**Background**

We build moulded competition gliders and sell them ready to fit out. Their ailerons and flaps need a position servo thin enough to lie inside the wing. Flaps touch the ground on landing, and a servo that fails there means cutting into a finished wing.

**Goals**

- Stall torque of 0.53 N m at 8.2 V, which is 53 N on a 10 mm horn.
- At least 0.15 N m held steadily.
- 60° in 0.08 s or less, unloaded, at 8.2 V.
- Travel of at least 50° each way from neutral.
- No more than 0.5° of free play at the output, since play lets a control surface flutter.
- Factory cost of €45 or less at 5,000 servos a year.

**Constraints**

- Thickness: 8 mm at most.
- Height along the output shaft: 34 mm at most, horn connection included and lead excluded.
- Mass: 13.5 g at most, without the lead.
- Our wing frames stay as they are. Their pocket is 23.5 mm long. Two 1.5 mm tapping screws, driven through the thickness, stand 26.4 mm apart. The output axis lies 6.9 mm inside one screw, and the output's tip 7.5 mm above the line of the screws. Some frames carry an outer bearing for the horn, others don't.
- Existing horns must fit: 15-tooth spline, 3.95 mm across the tips and 3.3 mm at the roots, with a central M2 screw.
- Supply is a two-cell lithium pack of up to 8.4 V, through the receiver. The servo may draw 1.8 A at most, at stall too.
- The lead ends in a JR-type three-way plug for 0.64 mm square pins at 2.54 mm pitch, supply in the middle. Command is the usual servo pulse.
- Dust and cut grass get into the wing. The servo needn't survive immersion.

The designer's answer:

**What the torque and speed leave open**

A coreless motor 7 mm across is about the widest that an 8 mm body can hold. I take one 16 mm long. It turns 39,000 rpm at 8.4 V, so it gives 8.4 V / 4,084 rad/s = 2.06 mN m per ampere. With 4.4 ohms in motor, driver and lead it would draw 1.9 A at stall, over the limit. The board therefore holds the mean current to 1.6 A, which leaves about 3.2 mN m at the shaft.

Five spur meshes at 90 % pass on 59 %. The train then needs at least 0.53 / (0.0032 × 0.59) = 281:1. At 8.2 V the motor turns 38,000 rpm, and 60° in 0.08 s is 125 rpm, so the ratio may not exceed 304:1. I choose 281:1, the lowest that gives the torque, since drag and starting take time too.

**Standing the motor beside the output**

A motor in line with the output would make a slim round servo. But the output shaft, from spline tip to angle magnet, takes 18.8 mm. With 16 mm of motor below it, that is 34.8 mm before the board has any room. So the motor stands parallel to the output, 13.5 mm away, and the board lies beside the motor under the output shaft. Over spline and motor terminals the height is 30.2 mm.

**Five meshes in a single row**

The gear room is 7.2 mm wide between 0.4 mm walls, so no wheel can be over 7 mm. The output mesh carries 0.53 N m / 3.3 mm = 161 N and needs coarse teeth: module 0.3, 10:22, 2.4 mm wide. With only three more meshes, each would need about 5.0:1. That makes a pinion 1.3 mm across its pitch circle, with only about 0.1 mm of metal between its roots and a 0.8 mm pin. Four more meshes work: three of 13:44 at module 0.15 and one of 10:33 at module 0.2.

Four compound gears climb like a stair on two fixed pins. Centres of 4.35, 4.35 and 4.8 mm fill the 13.5 mm. Overlapping wheels lie 0.25 mm apart. Pinions have a positive profile shift, which keeps metal between root and bore; the thinnest wall is 0.23 mm, in the second gear.

At stall the thicker pin takes 161 N from the output mesh and 0.53 / 2.2 / 3.3 mm = 73 N from the one before, both the same way. Spread along the fourth gear's bore, with the pin's ends free to tilt, that bends it with about 250 N mm. Over a section modulus of 0.17 mm³ this is 1.5 GPa, so the pins are dowels hardened to 60 HRC. Such steel breaks at over 2 GPa, but its life under repeated stalls has to be worked out. They press into the middle case and slip into the top case, which they also align.

**Making teeth this small at the price**

A servo has five small gears, so 25,000 are needed a year. Cutting wheels and pinions apart and joining them would double the handling, and a hob can't run out where a pinion stands directly on its wheel. The cost aim decides for metal injection moulding: wheel and pinion come out in one, then are reamed and case-hardened. The price for this is looser running fits, because the bores can change in the quench. The first two gears have 0.02 to 0.03 mm of play on their pins. In the third and fourth, play tells most at the output, so their bores are lapped after hardening and have 0.005 mm.

The output gear is different. Its wheel has free space at both ends for a hob, and its journals must be round and hard. It is turned from 16MnCr5, with its spline milled, then hobbed, case-hardened and ground on the journals. The spline is nickel plated.

**Holding the horn in 8 mm**

The two ball bearings straddle the output wheel, 8.8 mm between their middles. The upper is 4 × 7 × 2 mm, the lower 2 × 6 × 2.3 mm. With 53 N at the spline's tip and the tooth forces added, stall puts 172 N on the upper one and 62 N on the lower. The upper bearing's static rating is about 110 N. An outside diameter of 8 mm would leave no wall. The static safety is 110 / 172 = 0.64. Handbooks accept 0.5 for a ball bearing that swings slowly and needn't run quietly, but ask about 1.5 under shocks, so for flaps the overload stays open. Stall may still mark its raceways a little; an outer bearing in the frame relieves it. At the steady 0.15 N m the loads fall to 49 and 17 N.

**Three aluminium sections**

A plastic case would be lighter, but the output mesh has only 0.012 mm of backlash, and walls of 0.4 to 0.5 mm must hold its centres. Steel would weigh nearly three times as much as aluminium. I choose 6061-T6, anodised, which also leads heat from the motor. At 5,000 a year the sections are milled from bar, with no casting tools to pay for.

The middle section carries the deck, both pins, the lower bearing and the motor. Each section is open where a cutter must reach. Four M1.2 × 15 screws run from corner pockets in the top case through the middle and grip 1.6 mm of thread in the bottom case.

Two lugs, 1 mm thick, meet the frame's screws. Stall torque loads each with 0.53 / 0.0264 = 20 N across the thickness. At a lever of 1.7 mm that bends the root to 54 MPa. The pushrod's 53 N adds about 25 MPa, and the alloy yields only at about 275 MPa.

**Reading the angle without wear**

A potentiometer is cheap, but its track wears where a surface trembles about neutral. I put a 4 × 1.5 mm magnet on the shaft's end over a Hall chip on the board. It reads all round, so the output needs no hard stops: the controller commands 60° each way, and its limit is 65°. The magnet can be bonded at any angle, since neutral is set in the controller.

**Wires and dust**

Two motor wires bend over the motor's rim and run back into the bottom case through notches in its bore. The flat three-core lead leaves through a rubber grommet under the shallow end, where it can turn away beside the projecting motor. An acetal ring leaves 0.05 mm round the spline's foot, to keep grit from the upper bearing.

**Assembly and repair**

1. Pins and lower bearing are pressed into the middle case.
2. The motor, with its pinion bonded on, goes in from below; the 2.34 mm pinion passes the 2.51 mm nose hole.
3. The greased gears are stacked from the lowest up, and the output gear last.
4. The top case, with dust ring and upper bearing in it, goes over the pins.
5. The magnet in its holder is bonded to the shaft's end from below.
6. The lead is passed through the grommet in the bottom case and soldered to the board. The board is seated and soldered to the motor, and the bottom case slides up over it.
7. The screws go in, and neutral, travel and current limit are set.

Four screws open the case. Each wheel overlaps the one below it, up to the output's, so changing any compound gear means taking out the board and breaking the magnet holder's bond first.

**Check against the brief**

- Thickness: 8.0 mm as drawn, so it is met only if the cases, coating included, come out no thicker than that.
- Height: met, 30.2 mm of 34 mm.
- Frame: met. The body is 23.1 mm long over its seal, for a 23.5 mm pocket, and the screw holes are 26.4 mm apart. The output axis lies 6.9 mm inside one, its tip 7.5 mm above them.
- Horn and plug: met as drawn, if the spline's sizes include its plating: 15 teeth, 3.95 and 3.3 mm, M2 thread; three sockets for 0.64 mm pins at 2.54 mm, supply in the middle.
- Supply and command pulse: to be tested on the first boards.
- Mass: about 11 to 12 g by estimate, to be weighed.
- Stall torque: not shown. The motor and train give 0.53 N m only if each mesh passes the assumed 90 %; otherwise friction must come down. A winding 44 K warmer no longer draws 1.6 A at 8.2 V, so its heating at stall has to be worked out. So has the life of the teeth, with up to about 900 MPa at their roots by estimate. The torque is to be tested in frames with and without an outer bearing. Without one the upper bearing sees 172 N against 110 N, a static safety of 0.64 where 0.5 is enough without shocks, so it must be checked for added play after stalling. The buyer has to be asked whether all flap frames have an outer bearing.
- Steady torque: to be tested. At 0.15 N m the motor draws about 0.44 A and makes 4.2 × 0.44² = 0.8 W of heat inside a closed wing.
- Speed: may still be missed, to be tested. The motor's free speed gives 38,000 / 281 = 135 rpm, or 60° in 0.074 s. A limit of 1.5 A would need 299:1 and so 0.079 s, and drag in the greased train could use up that margin, before any time for starting from rest. Whether drag and starting fit into the 0.006 s that 281:1 leaves is to be tested. If not, the train must lose less, so that a lower ratio is enough.
- Travel: met, 60° each way for the 50° asked.
- Free play: missed, about 0.9° by estimate. With 0.02 mm of play on its pin the fourth gear alone, as it swings about its input teeth, would give 0.02 × 4.8 / 3.3² rad = 0.5°, and the total would be about 1.3°. With 0.005 mm its share is 0.13°, but the total is still about 1.3 - 0.4 = 0.9°. The backlash, about 0.5° of that, must therefore fall to 0.1°. For this the third and fourth gears need cut teeth, with wheel and pinion made apart and joined, at a higher cost, and pairing by size with the output gear. How a wheel only 0.8 mm wide is joined to its pinion has to be worked out, and trial sets must show whether the gears reach 0.1° without binding.
- Current: the mean is met, 1.6 A for the motor and 20 mA for the logic against 1.8 A. Short peaks are to be tested. With a cut-off at 3 A a start from rest would draw 1.9 A, and a reversal at speed the full 3 A. The bridge is therefore cut off at 1.75 A, which ends only the running pulse, or hard starts would stop the servo. With the logic that is 1.75 + 0.02 = 1.77 A. It leaves 0.03 A under the limit, which the cut-off's scatter mustn't exceed, and 0.15 A over the mean for ripple, so the stall torque is to be tested with it too.
- Dust: to be tested.
- Cost: not costed; quotes must show whether €45 holds. Moulded gears and stock bearings, pins and motor serve it; the two lapped bores count against it, and cut teeth and pairing by size will add to that.

A flap's blow on landing drives the train backward. I have no figure for it, so the buyer has to be asked for one, and teeth, pins and upper bearing worked out for it before release. It needs a test too.

The model that follows doesn't have this change yet:

- Third and fourth gears with cut teeth, paired by size: no release without them.

design.py (build123d, millimetres) builds the pieces and their assembly, and ends with product, the parts list, where each made piece names the folder of its shop programs. Its other words: bodies: what moves as one, the first standing still; joins: how the copies of a body hold; joints: a tree, each at 0 in the pose drawn; couples: gears, screws, belts and cables; cables: drawn only; order: each copy with the way it comes from, and how far; show: about six seconds of the product at work; stands: false if it is held, hung or bolted down; mounted: what a wall, door or bench holds; part_of: the larger machine; yearly: how many are made in a year; spec: the ratings, loads, sizes and flows of such a product; drives: what moves each axis; tools: tool points with their payload.

FILE: design.py
"""Thin wing servo, 8 mm, high voltage: three milled cases, a coreless motor and five spur meshes."""
from collections import namedtuple
from itertools import accumulate
from math import acos, cos, degrees, pi, radians, sin, tan

from build123d import *


# ---- Outside. x runs through the thickness, y from the motor to the output, z up the spline.
THICK, LENGTH, HEIGHT, CORNER_R = 8, 23, 26.5, 0.8  # the height runs from the motor's cap to the top face
TOP_H, MID_H, BOTTOM_H, SHALLOW_H = 8.2, 9.4, 7, 3.8
SLOPE_FROM, SLOPE_TO = -1.6, 3  # the bottom case rises between these
TOP_CHAMFER, BOTTOM_CHAMFER, NOTCH_CHAMFER = 0.5, 0.3, 0.15
EDGE, LEAD_IN, SHAFT_LEAD = 0.1, 0.2, 0.3  # lead-ins: in the thinnest walls, of bores and spigots, of the shaft
LUG_T, LUG_H, LUG_OUT, LUG_R, LUG_Z = 1, 3.8, 3.1, 0.7, 3.8
LUG_PITCH, LUG_HOLE = 26.4, 1.6  # wing frame: two 1.5 mm tapping screws
SCREW_X, SCREW_Y, NOTCH_R, NOTCH_FLOOR = 3.05, 10.55, 1.1, 4
SCREW_D, SCREW_PITCH, SCREW_L, SCREW_CLEAR = 1.2, 0.25, 15, 1.3
HEAD_D, HEAD_H = 1.9, 0.65
TAP_DEPTH, TAP_DRILL_DEPTH = 2.5, 2.9
OUT_Y, OUT_HOLE = 6.3, 4.6
SPLINE_TEETH, SPLINE_D, SPLINE_ROOT, SPLINE_OUT = 15, 3.95, 3.3, 3.1  # 15-tooth micro servo horn
SPLINE_CHAMFER, SPLINE_FROM, SPLINE_TOP = 0.3, TOP_H - 0.2, TOP_H + SPLINE_OUT  # the 90 degree grooves run out inside the dust ring
HORN_D, HORN_PITCH, HORN_DEPTH, HORN_DRILL_DEPTH, HORN_SINK = 2, 0.4, 4, 4.8, 2.3  # M2 horn screw
STICKER_D, STICKER_T, STICKER_DROP = 5, 0.08, 1.1
SCREWS = [(i * SCREW_X, j * SCREW_Y) for i in (-1, 1) for j in (-1, 1)]

# ---- Gear train, from the motor to the output; heights count from the upper seam
# The backlash takes up 0.5 % of scatter in the moulded sizes, and comes off the wheels; the output has about 0.9 degrees of play.
Mesh = namedtuple("Mesh", "module pinion wheel pinion_shift wheel_shift dedendum centres face backlash")
MESHES = [Mesh(0.15, 13, 44, 0.45, 0.05, 1.35, 4.35, 0.5, 0.032),  # 57 teeth alone would stand at 4.275; the shifts open that to 4.35
          Mesh(0.15, 13, 44, 0.45, 0.15, 1.35, 4.35, 0.6, 0.032),  # this mesh and the next stand deeper, as both their gears float on pins
          Mesh(0.15, 13, 44, 0.45, 0.15, 1.35, 4.35, 0.8, 0.032),
          Mesh(0.2, 10, 33, 0.3, -0.04, 1.25, 4.35, 1.6, 0.025),
          Mesh(0.3, 10, 22, 0.3, -0.3, 1.25, 4.8, 2.4, 0.012)]  # 281:1 in all; at stall no tooth root sees more than 900 MPa, notch included
PRESSURE_ANGLE, PINION_ADDENDUM, WHEEL_ADDENDUM = 20, 0.85, 0.95  # short teeth keep their tips wide
DECK, FIRST_WHEEL, WHEEL_GAP, END_PLAY = -1.65, -1.5, 0.25, 0.04  # wheels that overlap stay 0.06 apart however the gears float and tilt
LEVELS = list(accumulate((mesh.face + WHEEL_GAP for mesh in MESHES[:4]), initial=FIRST_WHEEL))  # undersides of the wheels
PIN_B_Y = OUT_Y - MESHES[4].centres
PIN_A_Y = PIN_B_Y - MESHES[1].centres
MOTOR_Y = PIN_A_Y - MESHES[0].centres
SHOULDER_D, SHOULDER_H, NECK_D = 4.6, 0.1, 2.4  # the output shaft over and under its wheel
CEILING_A, CEILING_B = LEVELS[4], LEVELS[4] + MESHES[4].face + SHOULDER_H  # thrust faces over gears 3 and 4
Pin = namedtuple("Pin", "y d length foot mouth ceiling")
PINS = PIN_A, PIN_B = Pin(PIN_A_Y, 0.8, 8, -3.4, LEVELS[0], CEILING_A), Pin(PIN_B_Y, 1.2, 11, -4, DECK, CEILING_B)  # at stall the thicker one carries 235 N
PIN_PLAY, PIN_PRESS, PILOT_UNDER, PIN_RUNOUT = 0.005, 0.005, 0.1, 0.5  # the pins' seats in the cases: they also dowel the top case
GEAR_PLAYS = 0.03, 0.02, 0.005, 0.005  # the last two bores are lapped after hardening
GEAR_BORES = [pin.d + play for pin, play in zip(2 * PINS, GEAR_PLAYS)]
BOSS_D, PAD_D, PAD_H, WELL_R = 2.4, 3.1, 0.15, 3.55  # the first gear runs on a boss in a well, the second on a pad on the shelf beside it
SHELF = LEVELS[1] - PAD_H
PINION_TOPS = [level - END_PLAY for level in (LEVELS[2], LEVELS[3], CEILING_A, CEILING_B)]

# ---- Output shaft and bearings
# At the rated 0.15 N m the bearings carry 49 and 17 N, at stall 172 and 62 N; their static ratings are about 110 and 100 N.
# No larger upper bearing fits 8 mm: its static safety of 0.64 at stall suits slow swinging, and a wing frame's outer bearing relieves it.
UPPER_BEARING, LOWER_BEARING = (4, 7, 2), (2, 6, 2.3)  # bore, outside, width: MR74 and 692
PRESS, JOURNAL_PLAY = 0.01, 0.005  # the outer rings are pressed in, and the shaft slides into the inner ones
UPPER_SEAT_D, LOWER_SEAT_D = UPPER_BEARING[1] - PRESS, LOWER_BEARING[1] - PRESS
UPPER_JOURNAL_D, LOWER_JOURNAL_D = UPPER_BEARING[0] - JOURNAL_PLAY, LOWER_BEARING[0] - JOURNAL_PLAY
UPPER_SEAT_TOP = CEILING_B + END_PLAY + UPPER_BEARING[2]
NECK_END = SHELF - LEAD_IN
LOWER_SEAT_FLOOR = NECK_END - LOWER_BEARING[2]
RELIEF_D, RELIEF_H, LEDGE_D = 6.2, 0.25, 5.1  # each seat's shoulder bears on the outer ring only
RING_BORE, RING_PLAY = 4.05, 0.05

# ---- Angle sensor: a magnet on the shaft's end, over a Hall chip on the board. It reads all round, so the output needs no stops
TRAVEL, RANGE = 60, 65  # commanded, and the controller's limit
SHAFT_END, MAGNET_D, MAGNET_H = -6, 4, 1.5
HOLDER_D, HOLDER_HUB, HOLDER_CUP, HOLDER_BORE, HOLDER_POCKET = 4.8, 2, 1.5, 2.02, 4.05

# ---- Motor: coreless, 7 x 16
MOTOR_D, MOTOR_L, MOTOR_BORE = 7, 16, 7.05
MOTOR_FACE = TOP_H + MOTOR_L - HEIGHT
NOSE_D, NOSE_H, NOSE_HOLE, SHAFT_D, SHAFT_L, SHAFT_FLAT = 2.5, 0.5, 2.51, 1, 1.7, 0.35
PINION_L, PINION_CAP, PINION_PLAY = 1.5, 0.4, 0.01
PINION_FOOT = MOTOR_FACE + SHAFT_L + PINION_CAP - PINION_L
CAP_T, TAG_D, TAG_H, TAG_X = 0.7, 1.1, 0.6, 2.1
CAP_NOTCHES, CAP_NOTCH_W, CAP_NOTCH_DEPTH, EARTH_D = (-35, 48, 132, -110), 0.9, 0.6, 0.6  # the earth tag lies in the first notch, the wires in the next two
WIRE_D, WIRE_HOLE, WIRE_X, WIRE_Y = 0.6, 1.4, 2.3, -3.9

# ---- Rooms in the cases
ROOM_R, ROOM_CORNER, SPIGOT_H, SPIGOT_PLAY = 3.6, 1.1, 0.6, 0.03
BRIDGE_FROM, BRIDGE_TO, HOLLOW_TOP = -4, -1.6, 7.5  # the rib that holds pin A, and the hollow over the motor
RECESS_FROM, RECESS_TO, SLOT_R = -5.5, 4, LOWER_BEARING[1] / 2 + LEAD_IN
BAY_X, BAY_FROM, BAY_TO, BAY_R, BAY_TOP = 3.05, -3.2, 9.6, 1.6, -5
LIP_T, LIP_H, LIP_FROM = 0.4, 0.5, -1.6
POCKET_FROM = -6.6  # the bottom case's pocket opens into the motor bore
FLOORS = [(BAY_TO, -3.2), (1, -4.6), (-0.9, -6)]  # steps of its floor: as far as y, at z
BOARD_T, BOARD_PLAY = 0.6, 0.1
SEAT_DEPTH = LIP_H + BOARD_T + BOARD_PLAY
LEAD_PAD_PITCH, LEAD_PAD_Y, MOTOR_PAD = 1.2, 8.85, (2.45, -2.1)
SHEET_W, SHEET_L, SHEET_T, SHEET_Y = 5.8, 5.8, 0.1, 4.2

# ---- Lead, grommet and plug
CORE_D, LEAD_Y, LEAD_SQUEEZE = 1, 8.5, 0.1
GROMMET_W, GROMMET_L, GROMMET_LIP, GROMMET_RIM = 4.8, 2.4, 0.3, 0.2
NECK_W, NECK_L, BEAD_W, BEAD_L = 3.7, 1.7, 4.3, 2.1
PLUG_PITCH, PLUG_L, PLUG_W, PLUG_T, PLUG_KEY = 2.54, 14.5, 7.5, 2.4, 0.6  # JR-type receiver plug, for 0.64 square pins
GRIP_L, GRIP_W, WINDOW_FROM, WINDOW_TO, WINDOW_DEPTH = 5.3, 8.2, 3.5, 5.7, 0.7
LATCH_TO, LATCH_W, LATCH_R = 8.9, 1.5, 0.4
CONTACT_W, CONTACT_H, CONTACT_FROM, CONTACT_L, PIN_SQUARE = 1.5, 1.4, 0.6, 10.4, 0.64
PLUG_AT, PLUG_TURN = (-31, 19.3, 2.5), (-25, -17, -9)

# ---- Heights over the floor
UPPER_SEAM = TAG_H + MOTOR_L - MOTOR_FACE
LOWER_SEAM = UPPER_SEAM - MID_H
ON, UNDER = (Align.CENTER, Align.CENTER, Align.MIN), (Align.CENTER, Align.CENTER, Align.MAX)


def level(z):
    return Plane.XY.offset(z)


def polar(r, angle):
    return r * cos(radians(angle)), r * sin(radians(angle))


def outline(z=0):
    """The plan that all three cases share."""
    with BuildSketch(level(z)) as plan:
        RectangleRounded(THICK, LENGTH, CORNER_R)
    return plan.sketch


def tray(half, y0, y1, r0, r1, z=0):
    """A pocket's plan from y0 to y1, with corners r0 at the motor end and r1 at the output end."""
    with BuildSketch(level(z)) as plan:
        with BuildLine():
            corners = [(half - r0, y0 + r0, r0, 270), (half - r1, y1 - r1, r1, 0), (r1 - half, y1 - r1, r1, 90), (r0 - half, y0 + r0, r0, 180)]
            arcs = [CenterArc((x, y), r, start, 90) for x, y, r, start in corners]
            for one, other in zip(arcs, arcs[1:] + arcs[:1]):
                if (one @ 1 - other @ 0).length > 1e-6:
                    Line(one @ 1, other @ 0)
        make_face()
    return plan.sketch


def stadium(r, z=0):
    """A slot about the output axis and its mirror image."""
    with BuildSketch(level(z)) as plan:
        SlotCenterToCenter(2 * OUT_Y, 2 * r, rotation=90)
    return plan.sketch


def teeth(module, count, shift, addendum, dedendum, backlash, z):
    """An involute spur outline with fully rounded roots, and one tooth on +x."""
    a = radians(PRESSURE_ANGLE)
    pitch, step = module * count / 2, 360 / count
    base, root, tip = pitch * cos(a), pitch + module * (shift - dedendum), pitch + module * (shift + addendum)

    def roll(r):
        return acos(min(base / r, 1))

    def half(r):
        return degrees((pi / 2 + 2 * shift * tan(a) - backlash / module) / count + tan(a) - a - tan(roll(r)) + roll(r))

    foot = root
    for _ in range(40):  # the radius at which the root's arc is tangent to both flanks
        gap = radians(step / 2 - half(foot))
        lean = gap + roll(foot)
        foot = (foot + (root + foot * sin(gap) * (1 - sin(lean)) / cos(lean)) / cos(gap)) / 2
    start = max(base, foot)
    radii = [start + (tip - start) * (k / 4) ** 2 for k in range(5)]
    with BuildSketch(level(z)) as plan:
        with BuildLine():
            for at in (k * step for k in range(count)):
                for side in (-1, 1):
                    flank = [polar(r, at + side * half(r)) for r in radii]
                    if foot < start:
                        Line(polar(foot, at + side * half(foot)), flank[0])
                    ThreePointArc(*flank[:3])
                    ThreePointArc(*flank[2:])
                ThreePointArc(polar(tip, at - half(tip)), polar(tip, at), polar(tip, at + half(tip)))
                ThreePointArc(polar(foot, at + half(foot)), polar(root, at + step / 2), polar(foot, at + step - half(foot)))
        make_face()
    return plan.sketch


def wheel_teeth(mesh, z=0):
    return teeth(mesh.module, mesh.wheel, mesh.wheel_shift, WHEEL_ADDENDUM, mesh.dedendum, mesh.backlash, z)


def pinion_teeth(mesh, z=0):
    return teeth(mesh.module, mesh.pinion, mesh.pinion_shift, PINION_ADDENDUM, mesh.dedendum, 0, z)


def notches(z=0):
    """The four corner pockets that sink the screw heads."""
    with BuildSketch(level(z)) as plan:
        size = 4 * NOTCH_R
        with GridLocations(2 * (SCREW_X + NOTCH_R), 2 * (SCREW_Y + NOTCH_R), 2, 2):
            RectangleRounded(size, size, NOTCH_R)
    return plan.sketch


def output_room(z=0):
    return tray(ROOM_R, BRIDGE_TO, OUT_Y + ROOM_R, BAY_R, ROOM_R, z)


def motor_hollow(z=0):
    return tray(ROOM_R, -OUT_Y - ROOM_R, BRIDGE_FROM, ROOM_R, BAY_R, z)


def make_top_case():
    """Origin: the middle of its seam."""
    with BuildPart() as case:
        extrude(outline(), TOP_H)
        chamfer(case.edges().group_by(Axis.Z)[-1], TOP_CHAMFER)
        extrude(notches(NOTCH_FLOOR), TOP_H, mode=Mode.SUBTRACT)
        for notch in notches(TOP_H - NOTCH_CHAMFER).faces():
            extrude(notch, 2 * NOTCH_CHAMFER, dir=(0, 0, 1), taper=-45, mode=Mode.SUBTRACT)
        with BuildSketch(Plane.YZ):  # the two flat lugs
            with Locations((0, LUG_Z)):
                RectangleRounded(LENGTH + 2 * LUG_OUT, LUG_H, LUG_R)
                with GridLocations(LUG_PITCH, 0, 2, 1):
                    Circle(LUG_HOLE / 2, mode=Mode.SUBTRACT)
        extrude(amount=LUG_T / 2, both=True)
        extrude(stadium(ROOM_R), CEILING_A, mode=Mode.SUBTRACT)  # gear room
        extrude(output_room(), CEILING_B, mode=Mode.SUBTRACT)
        extrude(motor_hollow(), HOLLOW_TOP, mode=Mode.SUBTRACT)
        with Locations((0, OUT_Y, 0)):  # bearing seat, relief and the spline's opening
            Cylinder(UPPER_SEAT_D / 2, UPPER_SEAT_TOP, align=ON, mode=Mode.SUBTRACT)
            Cylinder(RELIEF_D / 2, UPPER_SEAT_TOP + RELIEF_H, align=ON, mode=Mode.SUBTRACT)
            Hole(OUT_HOLE / 2)
        with Locations((0, OUT_Y, CEILING_B)):
            Cone(UPPER_SEAT_D / 2 + EDGE, UPPER_SEAT_D / 2, EDGE, align=ON, mode=Mode.SUBTRACT)
        for pin in PINS:  # the pins slip in
            with Locations((0, pin.y, pin.ceiling)):
                r, depth = (pin.d + PIN_PLAY) / 2, pin.foot + pin.length + END_PLAY - pin.ceiling
                Cylinder(r, depth, align=ON, mode=Mode.SUBTRACT)
                Cylinder((pin.d - PILOT_UNDER) / 2, depth + PIN_RUNOUT, align=ON, mode=Mode.SUBTRACT)
                Cone(r + LEAD_IN, r, LEAD_IN, align=ON, mode=Mode.SUBTRACT)
        with Locations(*SCREWS):
            Hole(SCREW_CLEAR / 2)
    return case.part


def recess(z=0):
    """The room of the second wheel, with a bay over the motor and one over the lower bearing."""
    with BuildSketch(level(z)) as plan:
        add(tray(ROOM_R, RECESS_FROM, RECESS_TO, ROOM_CORNER, ROOM_CORNER))
        add(stadium(SLOT_R))
    return plan.sketch


def well(z=0):
    """The deeper room of the first wheel and the motor pinion. It runs on round pin B, whose seat so begins in full metal."""
    with BuildSketch(level(z)) as plan:
        for y, r in ((PIN_A_Y, WELL_R), (-OUT_Y, SLOT_R)):
            with Locations((0, y)):
                Circle(r)
        with Locations((0, (PIN_A_Y + PIN_B_Y) / 2)):
            SlotCenterToCenter(PIN_B_Y - PIN_A_Y, BOSS_D, rotation=90)
    return plan.sketch


def spigots(z=0):
    """Two horseshoes that centre the top case."""
    with BuildSketch(level(z)) as plan:
        add(stadium(ROOM_R - SPIGOT_PLAY))
        add(stadium(SLOT_R), mode=Mode.SUBTRACT)
        with Locations((0, RECESS_FROM)):
            Rectangle(THICK, RECESS_TO - RECESS_FROM, align=(Align.CENTER, Align.MIN), mode=Mode.SUBTRACT)
    return plan.sketch


def bay(z=0):
    return tray(BAY_X, BAY_FROM, BAY_TO, BAY_R, BAY_R, z)


def board_seat(play=0, z=0):
    return tray(BAY_X + LIP_T - play, BAY_FROM + play, BAY_TO + LIP_T - play, ROOM_CORNER - play, BAY_R + LIP_T - play, z)


def lip(z=0):
    """It centres the bottom case and carries the board."""
    with BuildSketch(level(z)) as plan:
        add(board_seat(SPIGOT_PLAY))
        add(bay(), mode=Mode.SUBTRACT)
        with Locations((0, LIP_FROM)):
            Rectangle(THICK, LENGTH, align=(Align.CENTER, Align.MAX), mode=Mode.SUBTRACT)
    return plan.sketch


def make_middle_case():
    """Origin: the middle of the upper seam."""
    with BuildPart() as case:
        extrude(outline(), -MID_H)
        extrude(stadium(ROOM_R - SPIGOT_PLAY), SPIGOT_H)
        chamfer(case.edges().group_by(Axis.Z)[-1], LEAD_IN)
        extrude(outline() - spigots(), SPIGOT_H, dir=(0, 0, 1), mode=Mode.SUBTRACT)
        extrude(recess(), SHELF, dir=(0, 0, 1), mode=Mode.SUBTRACT)
        extrude(lip(-MID_H), -LIP_H)
        extrude(bay(BAY_TOP), -MID_H, mode=Mode.SUBTRACT)
        with Locations((0, PIN_B.y, SHELF)):  # the well leaves a horseshoe of this pad
            Cylinder(PAD_D / 2, PAD_H, align=ON)
        extrude(well(DECK), -DECK, dir=(0, 0, 1), mode=Mode.SUBTRACT)
        with Locations((0, PIN_A.y, DECK)):
            Cylinder(BOSS_D / 2, FIRST_WHEEL - DECK, align=ON)
        for pin in PINS:
            with Locations((0, pin.y, pin.mouth)):
                r, depth = (pin.d - PIN_PRESS) / 2, pin.mouth - pin.foot
                Cylinder(r, depth, align=UNDER, mode=Mode.SUBTRACT)
                Cylinder((pin.d - PILOT_UNDER) / 2, depth + PIN_RUNOUT, align=UNDER, mode=Mode.SUBTRACT)
                Cone(r, r + LEAD_IN, LEAD_IN, align=UNDER, mode=Mode.SUBTRACT)
        with Locations((0, OUT_Y, SHELF)):  # lower bearing seat
            Cone(LOWER_SEAT_D / 2, LOWER_SEAT_D / 2 + LEAD_IN, LEAD_IN, align=UNDER, mode=Mode.SUBTRACT)
            Hole(LOWER_SEAT_D / 2, SHELF - LOWER_SEAT_FLOOR)
            Hole(LEDGE_D / 2, SHELF - BAY_TOP)
        with Locations((0, MOTOR_Y, MOTOR_FACE)):  # the nose centres the motor, the bore takes its glue
            Cylinder(MOTOR_BORE / 2, MID_H, align=UNDER, mode=Mode.SUBTRACT)
            Cylinder(NOSE_HOLE / 2, DECK - MOTOR_FACE, align=ON, mode=Mode.SUBTRACT)
        with Locations((0, MOTOR_Y, -MID_H)):
            Cone(MOTOR_BORE / 2 + EDGE, MOTOR_BORE / 2, EDGE, align=ON, mode=Mode.SUBTRACT)
        with Locations(*SCREWS):
            Hole(SCREW_CLEAR / 2)
    return case.part


def floor_step(reach, z=0):
    return tray(BAY_X, POCKET_FROM, reach, ROOM_CORNER, ROOM_CORNER, z)


def make_bottom_case():
    """Origin: the middle of the lower seam."""
    with BuildPart() as case:
        extrude(outline(), -BOTTOM_H)
        chamfer(case.edges().group_by(Axis.Z)[0], BOTTOM_CHAMFER)
        with BuildSketch(Plane.YZ):  # the step up to the shallow end
            Polygon((SLOPE_FROM, -BOTTOM_H), (LENGTH, -BOTTOM_H), (LENGTH, -SHALLOW_H), (SLOPE_TO, -SHALLOW_H), align=None)
        extrude(amount=THICK, both=True, mode=Mode.SUBTRACT)
        with BuildPart(mode=Mode.SUBTRACT):  # the shallow end's chamfer runs out at the slope
            with Locations((0, SLOPE_TO, -SHALLOW_H)):
                Box(THICK, LENGTH, BOTTOM_CHAMFER, align=(Align.CENTER, Align.MIN, Align.MIN))
            extrude(outline(BOTTOM_CHAMFER - SHALLOW_H), BOTTOM_CHAMFER, dir=(0, 0, -1), taper=45, mode=Mode.SUBTRACT)
        extrude(board_seat(), -SEAT_DEPTH, mode=Mode.SUBTRACT)
        extrude(board_seat(-LEAD_IN), LEAD_IN, dir=(0, 0, -1), taper=45, mode=Mode.SUBTRACT)
        for reach, floor in FLOORS:
            extrude(floor_step(reach), floor, mode=Mode.SUBTRACT)
        with BuildSketch():  # motor and lead; the motor's wires lie in two notches of its bore
            with Locations((0, MOTOR_Y)):
                Circle(MOTOR_BORE / 2)
            with Locations((0, LEAD_Y)):
                SlotOverall(NECK_W, NECK_L)
            with Locations((-WIRE_X, WIRE_Y), (WIRE_X, WIRE_Y)):
                Circle(WIRE_HOLE / 2)
        extrude(amount=-BOTTOM_H, mode=Mode.SUBTRACT)
        with Locations((0, MOTOR_Y, 0)):
            Cone(MOTOR_BORE / 2, MOTOR_BORE / 2 + EDGE, EDGE, align=UNDER, mode=Mode.SUBTRACT)
        with Locations(*SCREWS):
            Hole(SCREW_D / 2, TAP_DEPTH)
            Hole((SCREW_D - SCREW_PITCH) / 2, TAP_DRILL_DEPTH)
    return case.part


def compound_gear(n):
    """The wheel of mesh n under the pinion of the next. Origin: the wheel's underside"""
    r = GEAR_BORES[n] / 2
    with BuildPart() as gear:
        extrude(wheel_teeth(MESHES[n]), MESHES[n].face)
        extrude(pinion_teeth(MESHES[n + 1], MESHES[n].face), PINION_TOPS[n] - LEVELS[n] - MESHES[n].face)
        Hole(r)
        Cone(r + EDGE, r, EDGE, align=ON, mode=Mode.SUBTRACT)
    return gear.part


def make_first_gear():
    return compound_gear(0)


def make_second_gear():
    return compound_gear(1)


def make_third_gear():
    return compound_gear(2)


def make_fourth_gear():
    return compound_gear(3)


def make_motor_pinion():
    """It slips on the motor's shaft as far as its cap; the flat drives it and retaining compound holds it"""
    with BuildPart() as pinion:
        extrude(pinion_teeth(MESHES[0]), PINION_L)
        with BuildSketch():
            Circle(SHAFT_D / 2 + PINION_PLAY)
            with Locations((0, SHAFT_FLAT + PINION_PLAY)):
                Rectangle(SHAFT_D, SHAFT_D, align=(Align.CENTER, Align.MIN), mode=Mode.SUBTRACT)
        extrude(amount=PINION_L - PINION_CAP, mode=Mode.SUBTRACT)
        chamfer(pinion.faces().sort_by(Axis.Z)[0].inner_wires()[0].edges(), EDGE)
    return pinion.part


def spline_groove():
    """One vee groove on +x, with the cutter's cone at its lower end."""
    depth = SPLINE_D - SPLINE_ROOT
    with BuildPart() as groove:
        with BuildSketch(level(SPLINE_FROM)) as vee:
            Polygon((SPLINE_ROOT / 2, 0), (SPLINE_ROOT / 2 + depth, -depth), (SPLINE_ROOT / 2 + depth, depth), align=None)
        extrude(amount=SPLINE_OUT + depth)
        revolve(split(vee.sketch, Plane.XZ, mode=Mode.PRIVATE), Axis((0, 0, SPLINE_FROM), (1, 0, 0)), 180)
    return groove.part


def make_output_gear():
    """Wheel, shaft and spline in one. Origin: on its axis at the upper seam."""
    lower, neck, shoulder, upper, spline = (d / 2 for d in (LOWER_JOURNAL_D, NECK_D, SHOULDER_D, UPPER_JOURNAL_D, SPLINE_D))
    groove = spline_groove()
    with BuildPart() as gear:
        with BuildSketch(Plane.XZ):
            Polygon((0, SHAFT_END), (lower - SHAFT_LEAD, SHAFT_END), (lower, SHAFT_END + SHAFT_LEAD), (lower, NECK_END), (neck, NECK_END),
                    (neck, LEVELS[4]), (shoulder, LEVELS[4]), (shoulder, CEILING_B), (upper, CEILING_B), (upper, UPPER_SEAT_TOP - SHAFT_LEAD),
                    (spline, UPPER_SEAT_TOP), (spline, SPLINE_TOP - SPLINE_CHAMFER), (spline - SPLINE_CHAMFER, SPLINE_TOP), (0, SPLINE_TOP), align=None)
        revolve(axis=Axis.Z)
        extrude(wheel_teeth(MESHES[4], LEVELS[4]), MESHES[4].face)
        with PolarLocations(0, SPLINE_TEETH):
            add(groove, mode=Mode.SUBTRACT)
        with Locations((0, 0, SPLINE_TOP)):
            CounterSinkHole(HORN_D / 2, HORN_SINK / 2, HORN_DEPTH, 90)
            Hole((HORN_D - HORN_PITCH) / 2, HORN_DRILL_DEPTH)
    return gear.part


def make_magnet_holder():
    """It centres the magnet on the shaft's end. Origin: the floor of its cup"""
    with BuildPart() as holder:
        with Locations((0, 0, HOLDER_HUB)):
            Cylinder(HOLDER_D / 2, HOLDER_HUB + HOLDER_CUP, align=UNDER)
        Hole(HOLDER_BORE / 2)
        Cylinder(HOLDER_POCKET / 2, HOLDER_CUP, align=UNDER, mode=Mode.SUBTRACT)
        chamfer(holder.faces().sort_by(Axis.Z)[0].inner_wires()[0].edges(), EDGE)
    return holder.part


def make_dust_ring():
    """Its flange lies in the relief over the upper bearing; its collar closes the gap round the spline."""
    with BuildPart() as ring:
        Cylinder(RELIEF_D / 2 - RING_PLAY, RELIEF_H - RING_PLAY, align=ON)
        Cylinder(OUT_HOLE / 2 - RING_PLAY / 2, TOP_H - UPPER_SEAT_TOP - 2 * RING_PLAY, align=ON)
        Hole(RING_BORE / 2)
    return ring.part


def make_board():
    with BuildPart() as board:
        extrude(board_seat(BOARD_PLAY), BOARD_T)
    return board.part


def make_insulating_sheet():
    with BuildPart() as sheet:
        with BuildSketch():
            RectangleRounded(SHEET_W, SHEET_L, ROOM_CORNER)
        extrude(amount=SHEET_T)
    return sheet.part


# ---- Bought parts
def make_grommet():
    """Origin: on the case's outer face."""
    wall = SHALLOW_H + FLOORS[0][1]
    with BuildPart() as grommet:
        with BuildSketch():
            RectangleRounded(GROMMET_W, GROMMET_L, GROMMET_LIP)
        extrude(amount=-GROMMET_LIP)
        with BuildSketch(level(wall)):  # the neck runs on as a rim round the lead
            SlotOverall(NECK_W, NECK_L)
        extrude(amount=-wall - GROMMET_LIP - GROMMET_RIM)
        fillet(grommet.edges().group_by(Axis.Z)[0], 0.15)
        with BuildSketch(level(wall)):
            SlotOverall(BEAD_W, BEAD_L)
        extrude(amount=GROMMET_LIP)
        with BuildSketch():
            SlotOverall(3 * CORE_D, CORE_D - LEAD_SQUEEZE)
        extrude(amount=SHALLOW_H, both=True, mode=Mode.SUBTRACT)
    return grommet.part


def bearing_inner(bore, outside, width):
    with BuildPart() as ring:
        Cylinder(bore / 2 + (outside - bore) / 8, width, align=ON)
        Hole(bore / 2)
    return ring.part


def bearing_outer(bore, outside, width):
    """With its balls and cage, which stand back from both faces."""
    with BuildPart() as ring:
        Cylinder(outside / 2, width, align=ON)
        chamfer(ring.edges().filter_by(GeomType.CIRCLE), EDGE)
        with Locations((0, 0, 0), (0, 0, width)):
            Cylinder(outside / 2 - (outside - bore) / 8, 0.3, mode=Mode.SUBTRACT)
        Hole(bore / 2 + (outside - bore) / 8 + 0.03)
    return ring.part


def make_upper_bearing_inner():
    return bearing_inner(*UPPER_BEARING)


def make_upper_bearing_outer():
    return bearing_outer(*UPPER_BEARING)


def make_lower_bearing_inner():
    return bearing_inner(*LOWER_BEARING)


def make_lower_bearing_outer():
    return bearing_outer(*LOWER_BEARING)


def dowel(pin):
    with BuildPart() as rod:
        Cylinder(pin.d / 2, pin.length, align=ON)
        chamfer(rod.edges().filter_by(GeomType.CIRCLE), EDGE)
    return rod.part


def make_gear_pin_a():
    return dowel(PIN_A)


def make_gear_pin_b():
    return dowel(PIN_B)


def make_magnet():
    """Origin: the face on the shaft's end"""
    with BuildPart() as magnet:
        Cylinder(MAGNET_D / 2, MAGNET_H, align=UNDER)
        chamfer(magnet.edges().filter_by(GeomType.CIRCLE), LEAD_IN)
    return magnet.part


def make_motor_can():
    """Origin: its front face."""
    with BuildPart() as can:
        Cylinder(MOTOR_D / 2, MOTOR_L - CAP_T, align=UNDER)
        fillet(can.edges().group_by(Axis.Z)[-1], 0.4)
        Cylinder(NOSE_D / 2, NOSE_H, align=ON)
        with Locations((0, 0, NOSE_H)):
            Hole(SHAFT_D / 2 + 0.03, MOTOR_L - 1.5)
    return can.part


def make_motor_cap():
    """The brush cap. Origin: its outer face."""
    with BuildPart() as cap:
        Cylinder(MOTOR_D / 2, CAP_T, align=ON)
        fillet(cap.edges().group_by(Axis.Z)[0], 0.2)
        for angle in CAP_NOTCHES:
            with PolarLocations(MOTOR_D / 2, 1, angle):
                Box(2 * CAP_NOTCH_DEPTH, CAP_NOTCH_W, 2 * CAP_T, mode=Mode.SUBTRACT)
    return cap.part


def make_motor_tag():
    """The brass tag on the can's rim. Origin: where it meets the can."""
    with BuildPart() as tag:
        Cylinder(EARTH_D / 2, CAP_T / 2, align=UNDER)
        fillet(tag.edges().group_by(Axis.Z)[0], 0.2)
    return tag.part


def make_motor_terminal():
    with BuildPart() as terminal:
        Cylinder(TAG_D / 2, TAG_H, align=UNDER)
        fillet(terminal.edges().group_by(Axis.Z)[0], 0.4)
    return terminal.part


def make_motor_rotor():
    with BuildPart() as rotor:
        with Locations((0, 0, SHAFT_L)):
            Cylinder(SHAFT_D / 2, SHAFT_L + MOTOR_L - 3, align=UNDER)
        chamfer(rotor.edges().group_by(Axis.Z)[-1], EDGE)
        with Locations((0, SHAFT_FLAT, NOSE_H)):
            Box(SHAFT_D, SHAFT_D, SHAFT_L, align=(Align.CENTER, Align.MIN, Align.MIN), mode=Mode.SUBTRACT)
    return rotor.part


def make_case_screw():
    with BuildPart() as screw:
        Cylinder(HEAD_D / 2, HEAD_H, align=ON)
        fillet(screw.edges().group_by(Axis.Z)[-1], 0.25)
        Cylinder(SCREW_D / 2, SCREW_L, align=UNDER)
        chamfer(screw.edges().group_by(Axis.Z)[0], 0.15)
        for plane in (Plane.XZ, Plane.YZ):  # cross recess
            with BuildSketch(plane):
                Polygon((-0.7, HEAD_H), (-0.2, 0), (0.2, 0), (0.7, HEAD_H), align=None)
            extrude(amount=0.14, both=True, mode=Mode.SUBTRACT)
    return screw.part


def make_sticker():
    with BuildPart() as sticker:
        Cylinder(STICKER_D / 2, STICKER_T, align=ON)
    return sticker.part


def make_plug_housing():
    """x runs from the nose to the lead; the latches are on +z."""
    along = (Align.MIN, Align.CENTER, Align.CENTER)
    with BuildPart() as plug:
        Box(PLUG_L, PLUG_W, PLUG_T, align=along)
        chamfer(plug.edges().filter_by(Axis.X).group_by(Axis.Z)[0], PLUG_KEY)  # it goes into the receiver one way only
        with Locations((PLUG_L - GRIP_L, 0, 0)):
            Box(GRIP_L, GRIP_W, PLUG_T, align=along)
        with BuildSketch(Plane.XZ) as window:  # the window ahead of the latches, and their round noses
            top, low = PLUG_T / 2, PLUG_T / 2 - WINDOW_DEPTH
            Polygon((WINDOW_FROM, PLUG_T), (WINDOW_FROM, low + 0.3), (WINDOW_TO, low), (WINDOW_TO, top), (LATCH_TO, top), (LATCH_TO, PLUG_T), align=None)
            fillet(window.vertices().group_by(Axis.X)[1].sort_by(Axis.Y)[-1], LATCH_R)
        extrude(amount=PLUG_W, both=True, mode=Mode.SUBTRACT)
        with Locations((WINDOW_TO, 0, top)):  # slots that free the three latches
            with GridLocations(0, PLUG_PITCH, 1, 4):
                Box(LATCH_TO - WINDOW_TO, PLUG_PITCH - LATCH_W, 2 * WINDOW_DEPTH, align=along, mode=Mode.SUBTRACT)
        with GridLocations(0, PLUG_PITCH, 1, 3):
            Box(CONTACT_FROM, 1, 1, align=along, mode=Mode.SUBTRACT)
            with Locations((CONTACT_FROM, 0, 0)):
                Box(PLUG_L, CONTACT_W, CONTACT_H, align=along, mode=Mode.SUBTRACT)
            with Locations((WINDOW_FROM, 0, top)):
                Box(WINDOW_TO - WINDOW_FROM, CONTACT_W, PLUG_T, align=along, mode=Mode.SUBTRACT)
    return plug.part


def make_plug_contact():
    along = (Align.MIN, Align.CENTER, Align.CENTER)
    box = WINDOW_TO - CONTACT_FROM
    with BuildPart() as contact:
        Box(box - 1.2, CONTACT_W - 0.4, CONTACT_H - 0.2, align=along)  # spring socket
        with Locations((box - 1.2, 0, 0)):
            Box(1.2, CONTACT_W, CONTACT_H, align=along)  # the shoulder that the latch holds
        with BuildSketch(Plane.YZ.offset(box)):  # crimp barrel
            Circle(CONTACT_H / 2 - 0.1)
        extrude(amount=CONTACT_L - box)
        Box(box, PIN_SQUARE, PIN_SQUARE, align=along, mode=Mode.SUBTRACT)
    return contact.part


def gear_turns():
    """How each gear is turned so that its teeth stand in the next one's gaps, from the motor pinion up."""
    turns = [0]
    for mesh, toward in zip(MESHES[::-1], (-90, -90, 90, -90, -90)):  # the way from each wheel to its pinion
        turns.insert(0, (toward + 180 + 180 / mesh.pinion - (turns[0] - toward) * mesh.wheel / mesh.pinion) % 360)
    return turns

TURNS = gear_turns()
PLUG = Location(PLUG_AT, PLUG_TURN)
BOARD_Z = LOWER_SEAM - LIP_H - BOARD_T

if __name__ == "__main__":
    screw, terminal, contact = make_case_screw(), make_motor_terminal(), make_plug_contact()
    assembly = Compound(children=[
        Location((0, 0, UPPER_SEAM)) * make_middle_case(),  # Middle case-1
        Location((0, 0, UPPER_SEAM)) * make_top_case(),  # Top case-1
        Location((0, 0, LOWER_SEAM)) * make_bottom_case(),  # Bottom case-1
        *[Location((x, y, UPPER_SEAM + NOTCH_FLOOR), (0, 0, 30)) * screw for x, y in SCREWS],  # Case screw
        Location((0, PIN_A_Y, UPPER_SEAM + PIN_A.foot)) * make_gear_pin_a(),  # Gear pin A-1
        Location((0, PIN_B_Y, UPPER_SEAM + PIN_B.foot)) * make_gear_pin_b(),  # Gear pin B-1
        Location((0, MOTOR_Y, UPPER_SEAM + MOTOR_FACE)) * make_motor_can(),  # Motor can-1
        Location((0, MOTOR_Y, TAG_H)) * make_motor_cap(),  # Motor cap-1
        *[Location((x, MOTOR_Y, TAG_H)) * terminal for x in (-TAG_X, TAG_X)],  # Motor terminal
        Location(Vector(0, MOTOR_Y, TAG_H + CAP_T) + polar((MOTOR_D - EARTH_D) / 2 + EDGE, CAP_NOTCHES[0])) * make_motor_tag(),  # Motor tag-1
        Location((0, MOTOR_Y, UPPER_SEAM + MOTOR_FACE), (0, 0, TURNS[0])) * make_motor_rotor(),  # Motor rotor-1
        Location((0, MOTOR_Y, UPPER_SEAM + PINION_FOOT), (0, 0, TURNS[0])) * make_motor_pinion(),  # Motor pinion-1
        Location((0, PIN_A_Y, UPPER_SEAM + LEVELS[0]), (0, 0, TURNS[1])) * make_first_gear(),  # First gear-1
        Location((0, PIN_B_Y, UPPER_SEAM + LEVELS[1]), (0, 0, TURNS[2])) * make_second_gear(),  # Second gear-1
        Location((0, PIN_A_Y, UPPER_SEAM + LEVELS[2]), (0, 0, TURNS[3])) * make_third_gear(),  # Third gear-1
        Location((0, PIN_B_Y, UPPER_SEAM + LEVELS[3]), (0, 0, TURNS[4])) * make_fourth_gear(),  # Fourth gear-1
        Location((0, OUT_Y, UPPER_SEAM)) * make_output_gear(),  # Output gear-1
        Location((0, OUT_Y, UPPER_SEAM + CEILING_B + END_PLAY)) * make_upper_bearing_inner(),  # Upper bearing inner-1
        Location((0, OUT_Y, UPPER_SEAM + CEILING_B + END_PLAY)) * make_upper_bearing_outer(),  # Upper bearing outer-1
        Location((0, OUT_Y, UPPER_SEAM + LOWER_SEAT_FLOOR)) * make_lower_bearing_inner(),  # Lower bearing inner-1
        Location((0, OUT_Y, UPPER_SEAM + LOWER_SEAT_FLOOR)) * make_lower_bearing_outer(),  # Lower bearing outer-1
        Location((0, OUT_Y, UPPER_SEAM + UPPER_SEAT_TOP + RING_PLAY)) * make_dust_ring(),  # Dust ring-1
        Location((0, OUT_Y, UPPER_SEAM + SHAFT_END)) * make_magnet_holder(),  # Magnet holder-1
        Location((0, OUT_Y, UPPER_SEAM + SHAFT_END)) * make_magnet(),  # Magnet-1
        Location((0, 0, BOARD_Z)) * make_board(),  # Board-1
        Location((0, SHEET_Y, LOWER_SEAM + FLOORS[0][1])) * make_insulating_sheet(),  # Insulating sheet-1
        Location((0, LEAD_Y, LOWER_SEAM - SHALLOW_H)) * make_grommet(),  # Grommet-1
        Location((0, -LENGTH / 2, LOWER_SEAM - STICKER_DROP), (90, 0, 0)) * make_sticker(),  # Sticker-1
        PLUG * make_plug_housing(),  # Plug housing-1
        *[PLUG * Location((CONTACT_FROM, k * PLUG_PITCH, 0)) * contact for k in (-1, 0, 1)],  # Plug contact
    ])

# The lead's middle core, once round the servo: x, y, z and the twist (0 lies flat, 90 has the orange core on top).
LEAD_WAY = [(0, 12, 1.5, 0), (0.2, 17, 1.5, 40), (0.5, 22.5, 1.5, 90), (-2.2, 27.5, 1.5, 90), (-9.2, 28.9, 1.5, 90), (-15.4, 27.3, 1.5, 90),
            (-20.3, 23, 1.5, 90), (-24, 17.5, 1.5, 90), (-26.2, 8.5, 1.5, 95), (-24, 1, 1.5, 105), (-16.6, -6.8, 1.5, 105), (-11, -11, 1.5, 110),
            (-4.5, -13.1, 1.4, 120), (2.1, -11.5, 1.2, 135), (5.4, -7.2, 1.4, 110), (8, -2.6, 1.5, 100), (10.2, 3.2, 2, 100), (10.7, 10.5, 3.8, 90),
            (7.3, 18, 5.8, 90), (1, 22, 7, 90), (-7.2, 21.6, 7.6, 70)]
UP, DOWN = [0, 0, 1], [0, 0, -1]


def core(side, finish):
    """One core of the lead, from its hole in the board to its contact; side is -1 for the orange one."""
    way = [(0, LEAD_Y, LEAD_WAY[0][2], 0), *LEAD_WAY, (*(PLUG * Location((PLUG_L, 0, 0))).position, 0)]
    through = [["case", [side * LEAD_PAD_PITCH, LEAD_PAD_Y, BOARD_Z], [0, -0.5, -1]], ["case", [side * CORE_D, LEAD_Y, LOWER_SEAM + FLOORS[0][1] + GROMMET_LIP], DOWN],
               ["case", [side * CORE_D, LEAD_Y, LOWER_SEAM - SHALLOW_H - 2 * GROMMET_LIP], DOWN]]
    for before, (*at, twist), after in zip(way, way[1:], way[2:]):
        heading = (Vector(after[:3]) - Vector(before[:3])).normalized()
        across = Vector(UP).cross(heading).normalized() * cos(radians(twist)) + Vector(UP) * sin(radians(twist))
        through.append(["case", list(Vector(at) - across * side * CORE_D), list(heading)])
    for x in (PLUG_L, CONTACT_FROM + CONTACT_L):
        through.append(["case", list((PLUG * Location((x, side * PLUG_PITCH, 0))).position), list(-Plane(PLUG).x_dir)])
    return {"d": CORE_D, "finish": finish, "through": through}


def motor_wire(side, finish):
    bend = 3.2 * WIRE_D
    return {"d": WIRE_D, "finish": finish, "through": [
        ["case", [side * TAG_X, MOTOR_Y + TAG_D / 2, TAG_H / 2], [0, 1, 0]], ["case", [side * WIRE_X, WIRE_Y - bend, TAG_H / 2], [0, 1, 0]],
        ["case", [side * WIRE_X, WIRE_Y, TAG_H / 2 + bend], UP], ["case", [side * WIRE_X, WIRE_Y, LOWER_SEAM + FLOORS[-1][1]], UP],
        ["case", [side * MOTOR_PAD[0], MOTOR_PAD[1], BOARD_Z], UP]]}


def hinge(name, y, **more):
    return {"name": name, "type": "hinge", "on": "case", "moves": name, "at": [0, y, UPPER_SEAM], "axis": UP, **more}


MOTOR = "coreless motor 7 x 16 with two leads, D-cut shaft 1 x 1.7, 8.4 V, 4.2 ohm, 39000 rpm"
JR_PLUG = "servo plug JR type, 3 crimp sockets at 2.54 mm, 3 A"
MR74, B692 = "ball bearing MR74, 4 x 7 x 2", "ball bearing 692, 2 x 6 x 2.3"
CASE_METAL, GEAR_STEEL = "aluminium 6061-T6", "case-hardening steel 16MnCr5"
TRAIN = [("motor", "Motor pinion-1"), ("first gear", "First gear-1"), ("second gear", "Second gear-1"), ("third gear", "Third gear-1"),
         ("fourth gear", "Fourth gear-1"), ("output", "Output gear-1")]
TOOL_POINT = [0, OUT_Y, UPPER_SEAM + SPLINE_TOP]

product = {
    "name": "Thin wing servo, 8 mm, high voltage",
    "yearly": 5000,
    "pieces": {
        "Top case": {"folder": "top_case", "material": CASE_METAL, "finish": "#a3142a anodised aluminium"},
        "Middle case": {"folder": "middle_case", "material": CASE_METAL, "finish": "#c9c9cc anodised aluminium"},
        "Bottom case": {"folder": "bottom_case", "material": CASE_METAL, "finish": "#a3142a anodised aluminium"},
        "Motor pinion": {"folder": "motor_pinion", "material": GEAR_STEEL, "finish": "steel"},
        "First gear": {"folder": "first_gear", "material": GEAR_STEEL, "finish": "steel"},
        "Second gear": {"folder": "second_gear", "material": GEAR_STEEL, "finish": "steel"},
        "Third gear": {"folder": "third_gear", "material": GEAR_STEEL, "finish": "steel"},
        "Fourth gear": {"folder": "fourth_gear", "material": GEAR_STEEL, "finish": "steel"},
        "Output gear": {"folder": "output_gear", "material": GEAR_STEEL, "finish": "nickel"},
        "Magnet holder": {"folder": "magnet_holder", "material": CASE_METAL, "finish": "aluminium"},
        "Dust ring": {"folder": "dust_ring", "material": "acetal (POM)", "finish": "black plastic"},
        "Board": {"folder": "board", "material": "FR4", "finish": "green"},
        "Insulating sheet": {"folder": "insulating_sheet", "material": "PET", "finish": "#c8801e plastic"},
        "Case screw": {"bought": "pan head screw M1.2 x 15, cross recess, with a locking patch", "material": "steel", "finish": "nickel",
                       "threads": [{"male": True, "d": SCREW_D, "pitch": SCREW_PITCH, "from": [0, 0, 4 - SCREW_L], "to": [0, 0, -SCREW_L]}]},
        "Gear pin A": {"bought": "hardened dowel pin 0.8 x 8, ground to h4, 60 HRC", "material": "hardened steel", "finish": "steel"},
        "Gear pin B": {"bought": "hardened dowel pin 1.2 x 11, ground to h4, 60 HRC", "material": "hardened steel", "finish": "steel"},
        "Motor can": {"bought": MOTOR, "material": "steel, nickel plated", "finish": "nickel", "grams": 2.5},
        "Motor cap": {"bought": MOTOR, "material": "PA6", "finish": "#e9e2c6 plastic", "grams": 0.08},
        "Motor terminal": {"bought": MOTOR, "material": "tinned brass", "finish": "tin"},
        "Motor tag": {"bought": MOTOR, "material": "brass", "finish": "brass"},
        "Motor rotor": {"bought": MOTOR, "material": "stainless steel", "finish": "steel", "grams": 0.09},
        "Upper bearing inner": {"bought": MR74, "material": "bearing steel 100Cr6", "finish": "steel", "grams": 0.07},
        "Upper bearing outer": {"bought": MR74, "material": "bearing steel 100Cr6", "finish": "steel", "grams": 0.16},
        "Lower bearing inner": {"bought": B692, "material": "bearing steel 100Cr6", "finish": "steel", "grams": 0.07},
        "Lower bearing outer": {"bought": B692, "material": "bearing steel 100Cr6", "finish": "steel", "grams": 0.21},
        "Magnet": {"bought": "NdFeB disc magnet 4 x 1.5, N35H, magnetised across its diameter", "material": "NdFeB, nickel plated", "finish": "nickel", "grams": 0.14},
        "Grommet": {"bought": "rubber grommet for a flat three-core lead, 3 x 1", "material": "rubber NBR", "finish": "black rubber"},
        "Sticker": {"bought": "round self-adhesive inspection seal, 5 mm", "material": "PET", "finish": "#d9d9e2 plastic"},
        "Plug housing": {"bought": JR_PLUG, "material": "PBT-GF30", "finish": "black plastic", "grams": 0.22},
        "Plug contact": {"bought": JR_PLUG, "material": "phosphor bronze, gold plated", "finish": "gold", "grams": 0.05},
    },
    "bodies": {
        "case": ["Middle case-1"],
        "output": ["Output gear-1", "Upper bearing inner-1", "Lower bearing inner-1", "Magnet holder-1", "Magnet-1"],
        "fourth gear": ["Fourth gear-1"], "third gear": ["Third gear-1"], "second gear": ["Second gear-1"], "first gear": ["First gear-1"],
        "motor": ["Motor rotor-1", "Motor pinion-1"],
    },
    "joins": [
        ["Gear pin A-1", "Middle case-1", "press"], ["Gear pin B-1", "Middle case-1", "press"],
        ["Motor pinion-1", "Motor rotor-1", "glue"], ["Motor can-1", "Middle case-1", "glue"],
        ["Magnet-1", "Magnet holder-1", "glue"], ["Magnet holder-1", "Output gear-1", "glue"],
        ["Board-1", "Middle case-1", "glue"],  # two dabs of silicone on the lip; the bottom case's ledge backs the board
        ["Upper bearing outer-1", "Top case-1", "press"], ["Lower bearing outer-1", "Middle case-1", "press"],
        ["Insulating sheet-1", "Bottom case-1", "glue"], ["Sticker-1", "Bottom case-1", "glue"],
    ],
    "joints": [hinge("output", OUT_Y, range=[-RANGE, RANGE]), hinge("fourth gear", PIN_B_Y), hinge("third gear", PIN_A_Y),
               hinge("second gear", PIN_B_Y), hinge("first gear", PIN_A_Y), hinge("motor", MOTOR_Y)],
    "couples": [{"follows": fast[0], "drive": slow[0], "ratio": -mesh.wheel / mesh.pinion, "between": [fast[1], slow[1]]}
                for mesh, fast, slow in zip(MESHES, TRAIN, TRAIN[1:])][::-1],
    "drives": [{"joint": "output", "by": ["Motor can-1", "Motor rotor-1"], "rated": 0.15, "peak": 0.53, "speed": 750, "brake": False}],
    "tools": [{"on": "Output gear-1", "at": TOOL_POINT, "payload_kg": 1.5}],
    # Rails: VBAT, 3.5 to 8.4 V and 1.6 A in the mean at most, from the receiver by the red and brown cores to J1; +3V3, 20 mA, from regulator U2.
    # Command pulse: orange core, J1, R1, timer input of controller U1. Angle: Hall sensor U3, on the board under the magnet, read by U1 over three lines.
    # Motor: interlocked MOSFET bridge Q1 to Q6 (5 A) with gate resistors R7 and R8, J2, red and blue wires. U1's bridge timer holds both drive lines low for 50 microseconds before it brakes or reverses.
    # Shunt R6 carries the bridge's current: at 1.75 A U1's comparator ends the running pulse, and the pulse width holds the mean to 1.6 A. This limit is trimmed
    # to 0.53 N m at the final test, and falls to the steady rating after 2 s of stall or when the board is hot. No brake or stop circuit: the supply stops it.
    "cables": [core(-1, "#e0502a plastic"), core(0, "#b81810 plastic"), core(1, "#5a2c1c plastic"),
               motor_wire(-1, "#d02020 plastic"), motor_wire(1, "#2a78d0 plastic")],
    "order": [
        {"put": ["Middle case-1"]},
        {"put": ["Gear pin A-1", "Gear pin B-1"], "from": UP, "travel": 8},
        {"put": ["Lower bearing inner-1", "Lower bearing outer-1"], "from": UP, "travel": 12},
        {"group": "motor unit", "steps": [
            {"put": ["Motor can-1", "Motor cap-1", "Motor terminal-1", "Motor terminal-2", "Motor tag-1", "Motor rotor-1"]},
            {"put": ["Motor pinion-1"], "from": UP, "travel": 3}]},
        {"put": ["@motor unit"], "from": DOWN, "travel": 12},
        *[{"put": [copy], "from": UP, "travel": 15} for _, copy in TRAIN[1:]],  # greased
        {"group": "top unit", "steps": [
            {"put": ["Top case-1"]},
            {"put": ["Dust ring-1"], "from": DOWN, "travel": 10},
            {"put": ["Upper bearing inner-1", "Upper bearing outer-1"], "from": DOWN, "travel": 10}]},
        {"put": ["@top unit"], "from": UP, "travel": 13},
        # The magnet goes on at any angle, in the open bay: neutral is set in the controller.
        {"group": "magnet unit", "steps": [
            {"put": ["Magnet holder-1"]},
            {"put": ["Magnet-1"], "from": DOWN, "travel": 3}]},
        {"put": ["@magnet unit"], "from": DOWN, "travel": 14},
        # The lead comes with its plug on. Its free end is passed through the grommet and soldered to the board, which is tested by that plug.
        # With the board on its lip the motor's two leads are soldered to it, and the bottom case slides up over them.
        {"group": "bottom unit", "steps": [
            {"put": ["Bottom case-1"]},
            {"put": ["Grommet-1"], "from": DOWN, "travel": 5},
            {"put": ["Insulating sheet-1"], "from": UP, "travel": 5}]},
        {"put": ["Board-1"], "from": DOWN, "travel": 10},
        {"put": ["@bottom unit"], "from": DOWN, "travel": 11},
        {"put": ["Plug housing-1", "Plug contact-1", "Plug contact-2", "Plug contact-3"], "from": UP, "travel": 10},
        {"put": [f"Case screw-{k + 1}" for k in range(len(SCREWS))], "from": UP, "travel": 21},
        {"put": ["Sticker-1"], "from": [0, -1, 0], "travel": 5},
    ],
    "show": [{"move": {"output": TRAVEL}, "seconds": 1.2}, {"move": {"output": -TRAVEL}, "seconds": 2}, {"move": {"output": TRAVEL / 3}, "seconds": 1.2},
             {"move": {"output": -TRAVEL / 3}, "seconds": 0.8}, {"move": {"output": 0}, "seconds": 0.8}],
    "stands": False, "mounted": ["Top case-1"], "part_of": "model glider wing",
    "spec": {"grams": 11, "volts": 8.4,
             "loads": [{"joint": "output", "newton_metres": 0.53}, {"on": "Output gear-1", "newtons": 53, "way": [0, 1, 0], "at": TOOL_POINT}]},  # stall; the pushrod runs along the case
}
